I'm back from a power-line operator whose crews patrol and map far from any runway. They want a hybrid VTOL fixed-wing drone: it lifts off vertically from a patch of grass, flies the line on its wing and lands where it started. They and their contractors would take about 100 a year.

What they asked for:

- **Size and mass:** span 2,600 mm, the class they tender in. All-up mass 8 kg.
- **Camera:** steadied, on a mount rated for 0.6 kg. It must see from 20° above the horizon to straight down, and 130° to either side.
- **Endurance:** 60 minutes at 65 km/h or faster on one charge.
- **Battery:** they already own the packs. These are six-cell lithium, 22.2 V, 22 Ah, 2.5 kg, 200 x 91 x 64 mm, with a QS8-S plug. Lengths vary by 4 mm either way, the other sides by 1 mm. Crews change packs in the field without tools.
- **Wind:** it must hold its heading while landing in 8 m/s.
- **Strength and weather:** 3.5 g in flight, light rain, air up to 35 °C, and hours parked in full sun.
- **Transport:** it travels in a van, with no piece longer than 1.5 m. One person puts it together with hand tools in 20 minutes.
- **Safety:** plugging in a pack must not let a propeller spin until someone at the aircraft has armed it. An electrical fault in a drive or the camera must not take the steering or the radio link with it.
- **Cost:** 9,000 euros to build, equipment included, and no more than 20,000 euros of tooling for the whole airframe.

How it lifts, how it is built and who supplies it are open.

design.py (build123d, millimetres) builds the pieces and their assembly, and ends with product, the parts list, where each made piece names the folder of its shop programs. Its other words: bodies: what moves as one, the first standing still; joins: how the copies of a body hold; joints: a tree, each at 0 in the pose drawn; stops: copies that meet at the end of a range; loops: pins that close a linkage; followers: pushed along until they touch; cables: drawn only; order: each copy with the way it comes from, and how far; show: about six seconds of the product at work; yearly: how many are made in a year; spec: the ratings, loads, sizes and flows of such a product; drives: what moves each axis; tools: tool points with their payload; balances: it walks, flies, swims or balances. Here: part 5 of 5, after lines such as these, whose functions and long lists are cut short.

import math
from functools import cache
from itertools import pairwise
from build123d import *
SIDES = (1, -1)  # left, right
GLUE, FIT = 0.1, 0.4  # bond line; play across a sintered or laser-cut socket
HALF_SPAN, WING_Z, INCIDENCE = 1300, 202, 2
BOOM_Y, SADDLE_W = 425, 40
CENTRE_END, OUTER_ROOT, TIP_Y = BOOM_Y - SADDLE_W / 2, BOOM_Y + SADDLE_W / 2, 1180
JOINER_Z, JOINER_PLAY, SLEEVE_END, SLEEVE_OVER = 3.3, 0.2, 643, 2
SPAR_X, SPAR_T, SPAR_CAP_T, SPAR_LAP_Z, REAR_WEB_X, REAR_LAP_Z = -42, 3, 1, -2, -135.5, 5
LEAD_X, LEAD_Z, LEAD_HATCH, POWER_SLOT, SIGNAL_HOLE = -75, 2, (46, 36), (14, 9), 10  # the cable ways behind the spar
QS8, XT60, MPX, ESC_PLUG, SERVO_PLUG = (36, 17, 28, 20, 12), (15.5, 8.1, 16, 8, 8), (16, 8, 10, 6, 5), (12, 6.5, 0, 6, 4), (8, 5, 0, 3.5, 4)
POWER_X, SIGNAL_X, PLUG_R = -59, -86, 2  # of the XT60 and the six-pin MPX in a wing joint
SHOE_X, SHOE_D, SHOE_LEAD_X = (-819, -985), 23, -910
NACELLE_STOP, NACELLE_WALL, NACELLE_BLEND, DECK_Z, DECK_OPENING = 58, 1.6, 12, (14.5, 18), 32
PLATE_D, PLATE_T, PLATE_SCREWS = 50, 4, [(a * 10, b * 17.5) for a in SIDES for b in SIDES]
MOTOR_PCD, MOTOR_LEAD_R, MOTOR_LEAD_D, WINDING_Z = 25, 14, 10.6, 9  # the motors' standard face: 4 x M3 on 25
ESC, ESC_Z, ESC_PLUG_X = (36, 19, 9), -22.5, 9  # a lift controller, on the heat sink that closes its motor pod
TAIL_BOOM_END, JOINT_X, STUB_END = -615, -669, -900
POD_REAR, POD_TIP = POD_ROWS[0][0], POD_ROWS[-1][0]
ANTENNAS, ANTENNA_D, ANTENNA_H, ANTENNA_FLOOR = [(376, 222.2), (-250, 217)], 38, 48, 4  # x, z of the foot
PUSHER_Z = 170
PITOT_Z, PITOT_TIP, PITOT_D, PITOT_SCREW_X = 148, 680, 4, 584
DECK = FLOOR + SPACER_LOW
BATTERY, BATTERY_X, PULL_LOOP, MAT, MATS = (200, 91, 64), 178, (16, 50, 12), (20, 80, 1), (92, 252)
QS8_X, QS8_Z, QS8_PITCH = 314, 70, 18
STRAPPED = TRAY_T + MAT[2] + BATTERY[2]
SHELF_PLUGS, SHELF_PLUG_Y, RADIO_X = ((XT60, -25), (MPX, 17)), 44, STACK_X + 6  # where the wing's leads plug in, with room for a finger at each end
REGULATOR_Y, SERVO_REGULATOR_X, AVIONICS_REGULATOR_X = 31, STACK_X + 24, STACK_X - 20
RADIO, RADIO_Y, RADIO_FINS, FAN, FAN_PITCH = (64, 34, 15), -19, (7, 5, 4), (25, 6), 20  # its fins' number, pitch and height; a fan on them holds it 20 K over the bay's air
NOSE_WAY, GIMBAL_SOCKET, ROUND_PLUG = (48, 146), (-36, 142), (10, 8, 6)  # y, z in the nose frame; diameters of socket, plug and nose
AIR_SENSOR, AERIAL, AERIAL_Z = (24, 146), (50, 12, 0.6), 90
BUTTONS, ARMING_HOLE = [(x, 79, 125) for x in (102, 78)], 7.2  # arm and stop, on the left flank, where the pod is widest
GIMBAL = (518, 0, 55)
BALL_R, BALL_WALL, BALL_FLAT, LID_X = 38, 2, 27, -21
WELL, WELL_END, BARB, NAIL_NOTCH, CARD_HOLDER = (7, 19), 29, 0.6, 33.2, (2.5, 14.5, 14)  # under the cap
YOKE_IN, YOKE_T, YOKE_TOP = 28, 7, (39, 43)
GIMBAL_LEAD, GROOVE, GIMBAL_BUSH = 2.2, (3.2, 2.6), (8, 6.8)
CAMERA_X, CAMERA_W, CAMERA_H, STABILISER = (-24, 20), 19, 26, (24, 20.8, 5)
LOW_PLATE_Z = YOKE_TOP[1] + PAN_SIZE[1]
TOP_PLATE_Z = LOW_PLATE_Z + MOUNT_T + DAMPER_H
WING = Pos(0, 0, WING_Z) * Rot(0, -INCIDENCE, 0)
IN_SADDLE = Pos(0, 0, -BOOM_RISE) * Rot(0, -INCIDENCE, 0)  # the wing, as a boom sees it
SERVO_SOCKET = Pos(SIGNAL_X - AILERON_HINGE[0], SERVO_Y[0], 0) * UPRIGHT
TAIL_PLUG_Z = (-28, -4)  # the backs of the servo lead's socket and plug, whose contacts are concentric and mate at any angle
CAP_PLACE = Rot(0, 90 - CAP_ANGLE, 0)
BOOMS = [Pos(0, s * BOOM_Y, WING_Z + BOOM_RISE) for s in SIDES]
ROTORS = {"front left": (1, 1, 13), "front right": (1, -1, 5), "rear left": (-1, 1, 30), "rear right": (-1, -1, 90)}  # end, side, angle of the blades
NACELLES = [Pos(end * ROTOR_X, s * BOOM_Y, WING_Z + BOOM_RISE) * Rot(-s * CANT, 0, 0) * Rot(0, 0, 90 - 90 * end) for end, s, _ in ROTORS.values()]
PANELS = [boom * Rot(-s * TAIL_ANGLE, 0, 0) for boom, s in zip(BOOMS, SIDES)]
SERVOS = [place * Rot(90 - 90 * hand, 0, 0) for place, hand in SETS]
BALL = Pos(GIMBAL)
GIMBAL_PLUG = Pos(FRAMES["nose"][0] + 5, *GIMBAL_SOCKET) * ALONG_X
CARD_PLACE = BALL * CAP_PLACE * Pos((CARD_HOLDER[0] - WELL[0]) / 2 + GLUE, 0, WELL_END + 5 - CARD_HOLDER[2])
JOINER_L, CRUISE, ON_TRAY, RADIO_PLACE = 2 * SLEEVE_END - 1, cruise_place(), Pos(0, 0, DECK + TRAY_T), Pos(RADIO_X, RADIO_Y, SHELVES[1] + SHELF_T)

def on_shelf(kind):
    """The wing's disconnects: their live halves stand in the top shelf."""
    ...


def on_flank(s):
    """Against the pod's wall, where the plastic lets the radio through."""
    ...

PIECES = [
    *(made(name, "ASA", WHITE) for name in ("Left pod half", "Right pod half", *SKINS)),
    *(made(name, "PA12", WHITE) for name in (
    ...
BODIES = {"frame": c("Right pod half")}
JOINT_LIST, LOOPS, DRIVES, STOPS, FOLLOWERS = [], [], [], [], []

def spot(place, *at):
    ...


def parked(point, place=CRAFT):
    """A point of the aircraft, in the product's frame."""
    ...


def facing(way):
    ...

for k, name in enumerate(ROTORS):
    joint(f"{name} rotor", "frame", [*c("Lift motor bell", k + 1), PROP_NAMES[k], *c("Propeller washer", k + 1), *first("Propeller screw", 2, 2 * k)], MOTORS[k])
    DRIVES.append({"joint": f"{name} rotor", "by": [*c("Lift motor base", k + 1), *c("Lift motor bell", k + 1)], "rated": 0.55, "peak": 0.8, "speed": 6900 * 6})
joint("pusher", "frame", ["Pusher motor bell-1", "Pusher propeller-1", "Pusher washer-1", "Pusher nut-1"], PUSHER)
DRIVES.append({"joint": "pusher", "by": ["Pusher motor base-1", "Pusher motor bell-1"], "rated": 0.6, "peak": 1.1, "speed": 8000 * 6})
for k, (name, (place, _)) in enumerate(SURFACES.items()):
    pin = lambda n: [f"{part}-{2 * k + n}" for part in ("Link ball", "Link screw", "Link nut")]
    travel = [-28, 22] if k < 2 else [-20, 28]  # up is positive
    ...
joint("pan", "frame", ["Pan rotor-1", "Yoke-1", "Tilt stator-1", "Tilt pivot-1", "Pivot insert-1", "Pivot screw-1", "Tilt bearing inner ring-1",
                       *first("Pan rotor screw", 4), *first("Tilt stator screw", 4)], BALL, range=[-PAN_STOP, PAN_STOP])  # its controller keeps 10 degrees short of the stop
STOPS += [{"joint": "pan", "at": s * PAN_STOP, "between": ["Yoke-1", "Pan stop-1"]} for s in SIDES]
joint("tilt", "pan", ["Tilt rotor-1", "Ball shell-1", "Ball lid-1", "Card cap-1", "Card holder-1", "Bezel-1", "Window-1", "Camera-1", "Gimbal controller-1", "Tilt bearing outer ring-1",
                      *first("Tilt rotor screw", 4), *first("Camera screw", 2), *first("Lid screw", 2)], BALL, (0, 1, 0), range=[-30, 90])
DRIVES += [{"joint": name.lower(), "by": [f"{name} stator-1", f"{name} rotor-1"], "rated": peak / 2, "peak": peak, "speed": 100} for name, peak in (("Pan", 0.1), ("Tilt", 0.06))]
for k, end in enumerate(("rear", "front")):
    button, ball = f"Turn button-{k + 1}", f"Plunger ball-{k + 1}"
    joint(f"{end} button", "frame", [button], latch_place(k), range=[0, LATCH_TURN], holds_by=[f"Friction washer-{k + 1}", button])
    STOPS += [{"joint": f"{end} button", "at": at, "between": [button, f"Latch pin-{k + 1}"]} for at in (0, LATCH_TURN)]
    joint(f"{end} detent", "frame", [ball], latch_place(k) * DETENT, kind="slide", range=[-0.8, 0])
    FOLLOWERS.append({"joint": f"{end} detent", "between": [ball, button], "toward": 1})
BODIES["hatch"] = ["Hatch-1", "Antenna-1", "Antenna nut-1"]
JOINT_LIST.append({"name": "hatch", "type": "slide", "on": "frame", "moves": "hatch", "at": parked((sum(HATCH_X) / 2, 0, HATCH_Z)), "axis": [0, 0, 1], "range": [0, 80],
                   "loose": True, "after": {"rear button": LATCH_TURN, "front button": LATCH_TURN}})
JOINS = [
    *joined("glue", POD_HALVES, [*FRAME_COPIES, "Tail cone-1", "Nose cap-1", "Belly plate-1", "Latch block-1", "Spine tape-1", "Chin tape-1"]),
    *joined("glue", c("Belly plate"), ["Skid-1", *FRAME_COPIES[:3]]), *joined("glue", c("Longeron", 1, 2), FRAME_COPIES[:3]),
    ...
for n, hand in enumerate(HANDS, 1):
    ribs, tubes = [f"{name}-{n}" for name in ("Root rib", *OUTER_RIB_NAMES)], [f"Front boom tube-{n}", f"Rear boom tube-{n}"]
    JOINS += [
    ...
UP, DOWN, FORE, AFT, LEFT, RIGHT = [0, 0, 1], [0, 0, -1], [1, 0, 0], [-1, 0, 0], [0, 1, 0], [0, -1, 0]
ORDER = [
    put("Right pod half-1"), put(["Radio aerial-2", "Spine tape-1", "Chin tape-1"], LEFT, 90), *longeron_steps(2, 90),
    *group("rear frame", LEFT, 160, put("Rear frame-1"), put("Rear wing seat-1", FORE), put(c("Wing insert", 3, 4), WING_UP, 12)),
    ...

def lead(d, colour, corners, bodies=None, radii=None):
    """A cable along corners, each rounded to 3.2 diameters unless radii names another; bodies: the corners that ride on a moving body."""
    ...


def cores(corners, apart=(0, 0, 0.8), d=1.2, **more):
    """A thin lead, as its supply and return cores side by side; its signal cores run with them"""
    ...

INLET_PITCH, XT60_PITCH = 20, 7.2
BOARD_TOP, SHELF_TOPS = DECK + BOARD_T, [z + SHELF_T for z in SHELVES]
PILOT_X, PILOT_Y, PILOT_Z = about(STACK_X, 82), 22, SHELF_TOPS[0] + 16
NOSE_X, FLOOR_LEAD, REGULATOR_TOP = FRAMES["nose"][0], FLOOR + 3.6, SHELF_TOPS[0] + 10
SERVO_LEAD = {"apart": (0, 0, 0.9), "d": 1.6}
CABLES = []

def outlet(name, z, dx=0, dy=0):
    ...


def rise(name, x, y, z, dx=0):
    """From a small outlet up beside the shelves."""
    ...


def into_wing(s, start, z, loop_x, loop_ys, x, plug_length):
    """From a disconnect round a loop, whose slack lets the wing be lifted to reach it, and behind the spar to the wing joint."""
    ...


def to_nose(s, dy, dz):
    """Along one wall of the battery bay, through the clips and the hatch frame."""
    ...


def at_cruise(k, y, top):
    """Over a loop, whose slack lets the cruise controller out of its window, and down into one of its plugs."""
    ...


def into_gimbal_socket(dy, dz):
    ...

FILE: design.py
for s, colour in zip(SIDES, ("red", "black")):
    pole, front = s * QS8_PITCH / 2, BATTERY_X + BATTERY[0] / 2 - 8
    CABLES += [
        lead(6, colour, [(front, pole, DECK + STRAPPED), (front, pole, 110), (QS8_X, pole, 110), (QS8_X, pole, QS8_Z + QS8[3])]),
        lead(6, colour, [(QS8_X, pole, QS8_Z - QS8[2]), (QS8_X, pole, FLOOR_LEAD), (20, pole, FLOOR_LEAD), *(outlet("J1", DECK - 3, dx, s * INLET_PITCH / 2) for dx in (12, 0))]),
        lead(4.5, colour, [*(outlet("J4", z, dy=s * XT60_PITCH / 2) for z in (BOARD_TOP + 15, 60)), *((-180, s * XT60_PITCH / 2, z) for z in (60, 135)), *at_cruise(0, s * XT60_PITCH / 2, 135)])]
    for side, name, plug in zip(SIDES, ("J2", "J3"), on_shelf(0)):
        pole = s * XT60_PITCH / 2
        under, over = (spot(plug, -pole, 0, z) for z in (XT60[3], -XT60[2]))
        CABLES += [
            lead(4.5, colour, [outlet(name, BOARD_TOP + 15, -pole), outlet(name, 46, -pole), *((under.X, under.Y + side * y, z) for y, z in ((10, 64), (10, 92), (0, 106))), under]),
            lead(4.5, colour, into_wing(side, over, 162 + 2.5 * s, -20, (SHELF_PLUG_Y, 12), POWER_X + pole, XT60[3]))]
for n, (s, boom) in enumerate(zip(SIDES, BOOMS)):
    on = lambda *points: [spot(boom, x, s * y, z) for x, y, z in points]
    power, signal = (2 * GLUE + size[2] - SADDLE_W / 2 for size in (XT60, MPX))  # the backs of the inner sockets
    power_z, signal_z = (spot(IN_SADDLE, x, 0, LEAD_Z).Z for x in (POWER_X, SIGNAL_X))
    under, over = (spot(on_shelf(1)[n], 0, 0, z) for z in (MPX[3], -MPX[2]))
    x, y = under.X + 3, s * REGULATOR_Y
    CABLES += [
        *cores([*rise(("J5", "J9")[n], under.X, under.Y, REGULATOR_TOP - 4), (under.X, s * (REGULATOR_Y + 7.5), REGULATOR_TOP - 4)], (0.9, 0, 0), 1.6),
        *cores([(x, y, REGULATOR_TOP), (x, y, 95), (x, under.Y, 110), (x, under.Y, under.Z)], (0.9, 0, 0), 1.6),
        lead(2, "grey", [(x - 7, s * 16, PILOT_Z + 9), (x - 7, s * 16, 106), (x - 7, under.Y, 113), (x - 7, under.Y, under.Z)]),
        lead(4.5, "grey", into_wing(s, over, 153, -125, (32, 2.5), SIGNAL_X, MPX[3]))]
    for nacelle, way in ((NACELLES[n], 1), (NACELLES[n + 2], -1)):
        # In the pod they arch over, so that the controller can be lowered to its plugs
        at = lambda *points: [spot(nacelle, *p) for p in points]
        plug = (-ESC[1] / 2 - 4, ESC_Z + 4 + ESC_PLUG[1] / 2)
        for pole, colour in zip(SIDES, ("red", "black")):
            x, y, z = POWER_X + pole * XT60_PITCH / 2, 7.3 - 1.8 * pole * way, 1.9 * pole
            passes = [(-38, y, -13.8), (-18, y, -13.8), (8, y - 5, -3.5)] if way > 0 else [(-80, y, -12.6), (-114, y, -12.6), (-132, y - 7, -4)]
            arch = at((-40, -3, z), (-23, -22, z), (-6, -24, 6 + z), (ESC_PLUG_X + 2 + z, -18, 5 + z), (ESC_PLUG_X + 2 + z, *plug))
            CABLES.append(lead(3.5, colour, [*on((x, power, power_z), (x, 11.2, power_z), *passes), *arch]))
        passes = [(-68, 0, -10), (-41, 0, -9.5), (-34, -4.6, -11.5), (-27, -5.4, -13.4), (-16, -5.4, -13), (10, 5 * s, 1)] if way > 0 else [(-93, 1.9, -11.6), (-114, 1.9, -11.6), (-134, -5 * s, 1)]
        CABLES += cores([*on((SIGNAL_X + 5 * way, signal, signal_z), (SIGNAL_X + 5 * way, -2, signal_z), *passes), *at((-35, 3, 0), (-19, -17, 0), (ESC_PLUG_X - 4, -17, 2), (ESC_PLUG_X - 4, plug[0], plug[1] + 0.5))], (0.4, 0.6, 0.2))
    CABLES += [
        *cores(on((SIGNAL_X + 2, signal, signal_z), (SIGNAL_X + 2, -signal, signal_z)), **SERVO_LEAD),
        *cores([spot(WING, SIGNAL_X, s * (OUTER_ROOT + MPX[3]), LEAD_Z), spot(SERVOS[n] * SERVO_SOCKET, 0, 0, SERVO_PLUG[3])], **SERVO_LEAD),
        *cores(on((SIGNAL_X - 2, signal, signal_z), (SIGNAL_X - 2, -1.4, signal_z), (-95, -1.4, -11.6), (-115, -1.4, -11.6), (-140, 0, 5), (-600, 0, 5), (JOINT_X - TAIL_PLUG_Z[0], 0, 0)), (0, 0.85, 0), 1.6),
        *cores([*on((JOINT_X - TAIL_PLUG_Z[1], 0, 0), (SHOE_LEAD_X, 0, 0)), spot(PANELS[n], SHOE_LEAD_X, -s * 30, 0), *(spot(SERVOS[n + 2] * SERVO_SOCKET, 0, 0, z) for z in (28, SERVO_PLUG[3]))], **SERVO_LEAD),
        *cores([(PILOT_X[1], s * 4, PILOT_Z + 5), (-18.5, s * 4, PILOT_Z + 5), (-18.5, s * 9, SHELF_TOPS[1] + 8), (RADIO_X + (27, 32)[n], s * 10, SHELF_TOPS[1] + 8)], (0, 0.7, 0))]
for place in NACELLES:  # the phase leads, with a loop that lets the controller down or the motor up
    for k in (-1, 0, 1):
        x, y, side = ESC_PLUG_X + 2.6 * k, MOTOR_LEAD_R + 2.6 * k, ESC[1] / 2 + 4.5
        CABLES.append(lead(2.5, "black", [spot(place, *p) for p in (
            (x, side, ESC_Z + 4 + ESC_PLUG[1] / 2), (x, side, -7), (-20, y + 2.8, -7), (-20, y + 2.8, 9.1), (0, y, 9.1), (0, y, DECK_Z[1] + PLATE_T + WINDING_Z))]))
GROOVE_Y, GROOVE_Z = YOKE_IN + 3.2, YOKE_TOP[0] + GROOVE[1] / 2
TO_PAN = [spot(GIMBAL_PLUG, 0, 0, 12), spot(GIMBAL_PLUG, 0, 0, 30), (500, -12, 170), (GIMBAL[0], 0, 170)]  # it hangs from this arch, and has 65 in which to twist
CABLES += [
    *(lead(d, colour, [*((x, y, PUSHER_Z - MOTOR_LEAD_R + z) for x in (POD_REAR - 3, -340)), (-310, pin, 178), *at_cruise(1, pin, 178)])  # the pusher's phases and index sensor
      for d, colour, y, z, pin in ((4.5, "black", -2.3, -1.3, -4.8), (4.5, "black", 0, 2.65, 0), (4.5, "black", 2.3, -1.3, 4.8), (1.5, "grey", 3.6, 2.1, 8.5))),
    lead(2, "grey", [(PILOT_X[0], -8, PILOT_Z - 3), (-172, -8, PILOT_Z - 3), (-172, -8, 135), *at_cruise(0, -8, 135)]),
    *cores([spot(RADIO_PLACE, x, 0, z) for x, z in ((-FAN[0] / 2, RADIO[2] + 3), (-RADIO[0] / 2 - 6, RADIO[2] + 3), (-RADIO[0] / 2 - 6, 6), (-RADIO[0] / 2, 6))], (0, 0.6, 0), 1),  # the radio's fan
    lead(2, "grey", [*rise("J8", -71, 46, PILOT_Z), (-71, PILOT_Y, PILOT_Z)]),
    *cores([*rise("J6", -75, -46, REGULATOR_TOP - 4), (-75, -REGULATOR_Y - 7.5, REGULATOR_TOP - 4)], (0.9, 0, 0), 1.6),

    *cores([(-100, -REGULATOR_Y, REGULATOR_TOP), (-100, -REGULATOR_Y, PILOT_Z + 2), (-100, -PILOT_Y, PILOT_Z + 2)], (0.9, 0, 0), 1.6),
    *cores([*rise("J7", -67, -47, SHELF_TOPS[1] + 7), (-67, -36, SHELF_TOPS[1] + 7)], (0.7, 0, 0)),
    *(core for (x, y, z), s in zip(BUTTONS, SIDES) for core in cores(  # the arming button with its lamp, and the stop button
        [*rise("J11", 2 * s - 30, 55.5 - 1.5 * s, 100, 1.4 * s), (45, 53.5 - 1.5 * s, z - 3), (x, 53.5 - 1.5 * s, z), (x, y - 19, z)], (0.7, 0, -0.7))),
    *cores([*rise("J10", -26, -50, 100), *into_gimbal_socket(2, -1.5)], (0.5, -0.5, -0.5)),
    lead(3, "blue", [(RADIO_X + 32, -14, SHELF_TOPS[1] + 6), (-10, -14, SHELF_TOPS[1] + 6), *into_gimbal_socket(0, 1.8)]),  # Ethernet
    lead(2, "grey", [(PILOT_X[1], -10, PILOT_Z), (-5, -10, PILOT_Z), *into_gimbal_socket(-1.5, -1.5)]),
    lead(2, "black", [(RADIO_X + 32, -20, SHELF_TOPS[1] + 10), (-4, -20, 138), (0, 70, 138), spot(on_flank(1), AERIAL[0] / 2, 0, 1.6)]),
    lead(2, "black", [(RADIO_X + 32, -26, SHELF_TOPS[1] + 10), (-4, -26, 138), (0, -70, 138), spot(on_flank(-1), AERIAL[0] / 2, 0, 1.6)]),
    lead(2.5, "black", [(RADIO_X - 27, 25, SHELF_TOPS[1] + 6), (-170, 23, 140), (-215, 20, 186), (ANTENNAS[1][0], 0, 186), (ANTENNAS[1][0], 0, ANTENNAS[1][1] - ANTENNA_FLOOR - 7)]),
    lead(2.5, "black", [(RADIO_X + 27, 26, SHELF_TOPS[1] + 6), (-15, 26, SHELF_TOPS[1] + 6), *to_nose(1, 0, 1.5), *((NOSE_X + x, NOSE_WAY[0], NOSE_WAY[1] + 1.5) for x in (-10, 14)),
                        (500, 18, 176), (470, -28, 180), (ANTENNAS[0][0], 0, 190), (ANTENNAS[0][0], 0, ANTENNAS[0][1] - ANTENNA_FLOOR - 7)],
         {18: "hatch", 19: "hatch"}),  # its loop lies ahead of the nose frame, and lets the hatch be laid aside
    *cores([(PILOT_X[1], 10, PILOT_Z), (-5, 10, PILOT_Z), *to_nose(1, 0, -1.8), *((NOSE_X + x, NOSE_WAY[0], NOSE_WAY[1] - 1.8) for x in (-10, 22)),
            (NOSE_X + 22, AIR_SENSOR[0] + 6, 151), (NOSE_X + 10.5, AIR_SENSOR[0] + 6, 151)]),
    *(lead(3, "white", [(POD_TIP - 20, 1.5 * s, PITOT_Z), (535, 6 + 2 * s, PITOT_Z + 7), (495, 22 + 2 * s, 146), (NOSE_X + 10.5, AIR_SENSOR[0] + 4 * s, 142)]) for s in SIDES),  # total and static pressure
    lead(GIMBAL_LEAD, "black", [*TO_PAN, *(spot(BALL, 0, y, z) for y, z in ((0, GROOVE_Z), (GROOVE_Y, GROOVE_Z), (GROOVE_Y, 0), (11, 0), (11, -CAMERA_H / 2)))],
         {4: "pan", 5: "pan", 6: "pan", 7: "tilt", 8: "tilt"}, {5: 16}),
    *cores([spot(GIMBAL_PLUG, 2.2, 0, 12), *(Vector(p) - Vector(2.2, 0, 2.2) for p in TO_PAN[1:]), *(spot(BALL, x, 0, LOW_PLATE_Z - z) for x, z in ((-2.2, 1), (-3.1, 4)))],
           (0, 0.5, 0), 0.8),  # to the pan motor's driver
    *(lead(0.8, colour, [spot(BALL, s * x, y, z) for x, y, z in ((2.2, 10.5, -CAMERA_H / 2), (2.2, 10.5, 0), (2.2, YOKE_IN - 5, 0), (3.1, YOKE_IN - 2, 0))],
           {0: "tilt", 1: "tilt", 2: "pan", 3: "pan"}) for s, colour in zip(SIDES, ("red", "black"))),  # from the gimbal controller to the tilt motor's driver
    *cores([spot(BALL, x, 0, z - CAMERA_H / 2) for x, z in ((STABILISER[0] / 2, -3), (17, -3), (17, 0))], (0, 0.5, 0), 0.8, bodies=dict.fromkeys(range(3), "tilt")),
    *cores([spot(CARD_PLACE, 0, 0, z) for z in (0, -5.5)], (0, 0.7, 0), bodies={0: "tilt", 1: "tilt"}),
    lead(0.6, "black", [spot(BALL * CAP_PLACE, *p) for p in ((1.5, -4, BALL_R - 1.1), (1.5, -4, 22), (4.2, 4, 22), (4.2, 4, WELL_END))], dict.fromkeys(range(4), "tilt")),  # the card cap's cord
]


def rotors(turns):
    return {f"{name} rotor": -end * s * 360 * turns for name, (end, s, _) in ROTORS.items()}


def controls(roll, left, right):
    return {"left aileron": roll, "right aileron": -roll, "left ruddervator": left, "right ruddervator": right}


product = {
    "name": "Fixed-wing VTOL drone",
    "yearly": 100,
    "pieces": {name: piece for some in PIECES for name, piece in some.items()},
    "bodies": BODIES,
    "joins": JOINS,
    "joints": JOINT_LIST,
    "stops": STOPS,
    "followers": FOLLOWERS,
    "loops": LOOPS,
    "drives": DRIVES,
    "tools": [{"on": "Gimbal top plate-1", "at": parked(spot(BALL, 0, 0, TOP_PLATE_Z)), "payload_kg": 0.6}],  # the mount's rating, of which the gimbal drawn takes half
    "balances": True,
    "cables": CABLES,
    "order": ORDER,
    "show": [
        {"move": rotors(4), "seconds": 1.3, "steady": True},
        {"move": {**rotors(7), "pusher": 1080, **controls(0, 25, 25)}, "seconds": 1.2, "steady": True},
        {"move": {"pusher": 2160, **controls(22, -20, 20), "pan": 80, "tilt": 45}, "seconds": 1.2},
        {"move": {"pusher": 3240, **controls(-22, 20, -20), "pan": -80, "tilt": 85}, "seconds": 1.6},
        {"move": {**rotors(11), "pusher": 3600, **controls(0, 0, 0), "pan": 0, "tilt": 0}, "seconds": 1.2}],
    "spec": {
        "size": [2 * HALF_SPAN, None, None], "volts": 22.2,
        "grams": 8000,
        "loads": [  # full thrust, and an outer wing's lift at 3.5 g
            {"on": "Motor plate-1", "newtons": 39, "way": UP}, {"on": "Motor plate-3", "newtons": 39, "way": UP}, {"on": "Pusher mount-1", "newtons": 36, "way": facing(FORE)},
            {"on": "Outer spar-1", "newtons": 90, "way": UP, "at": parked(spot(WING, SPAR_X, 800, JOINER_Z))}]},
}
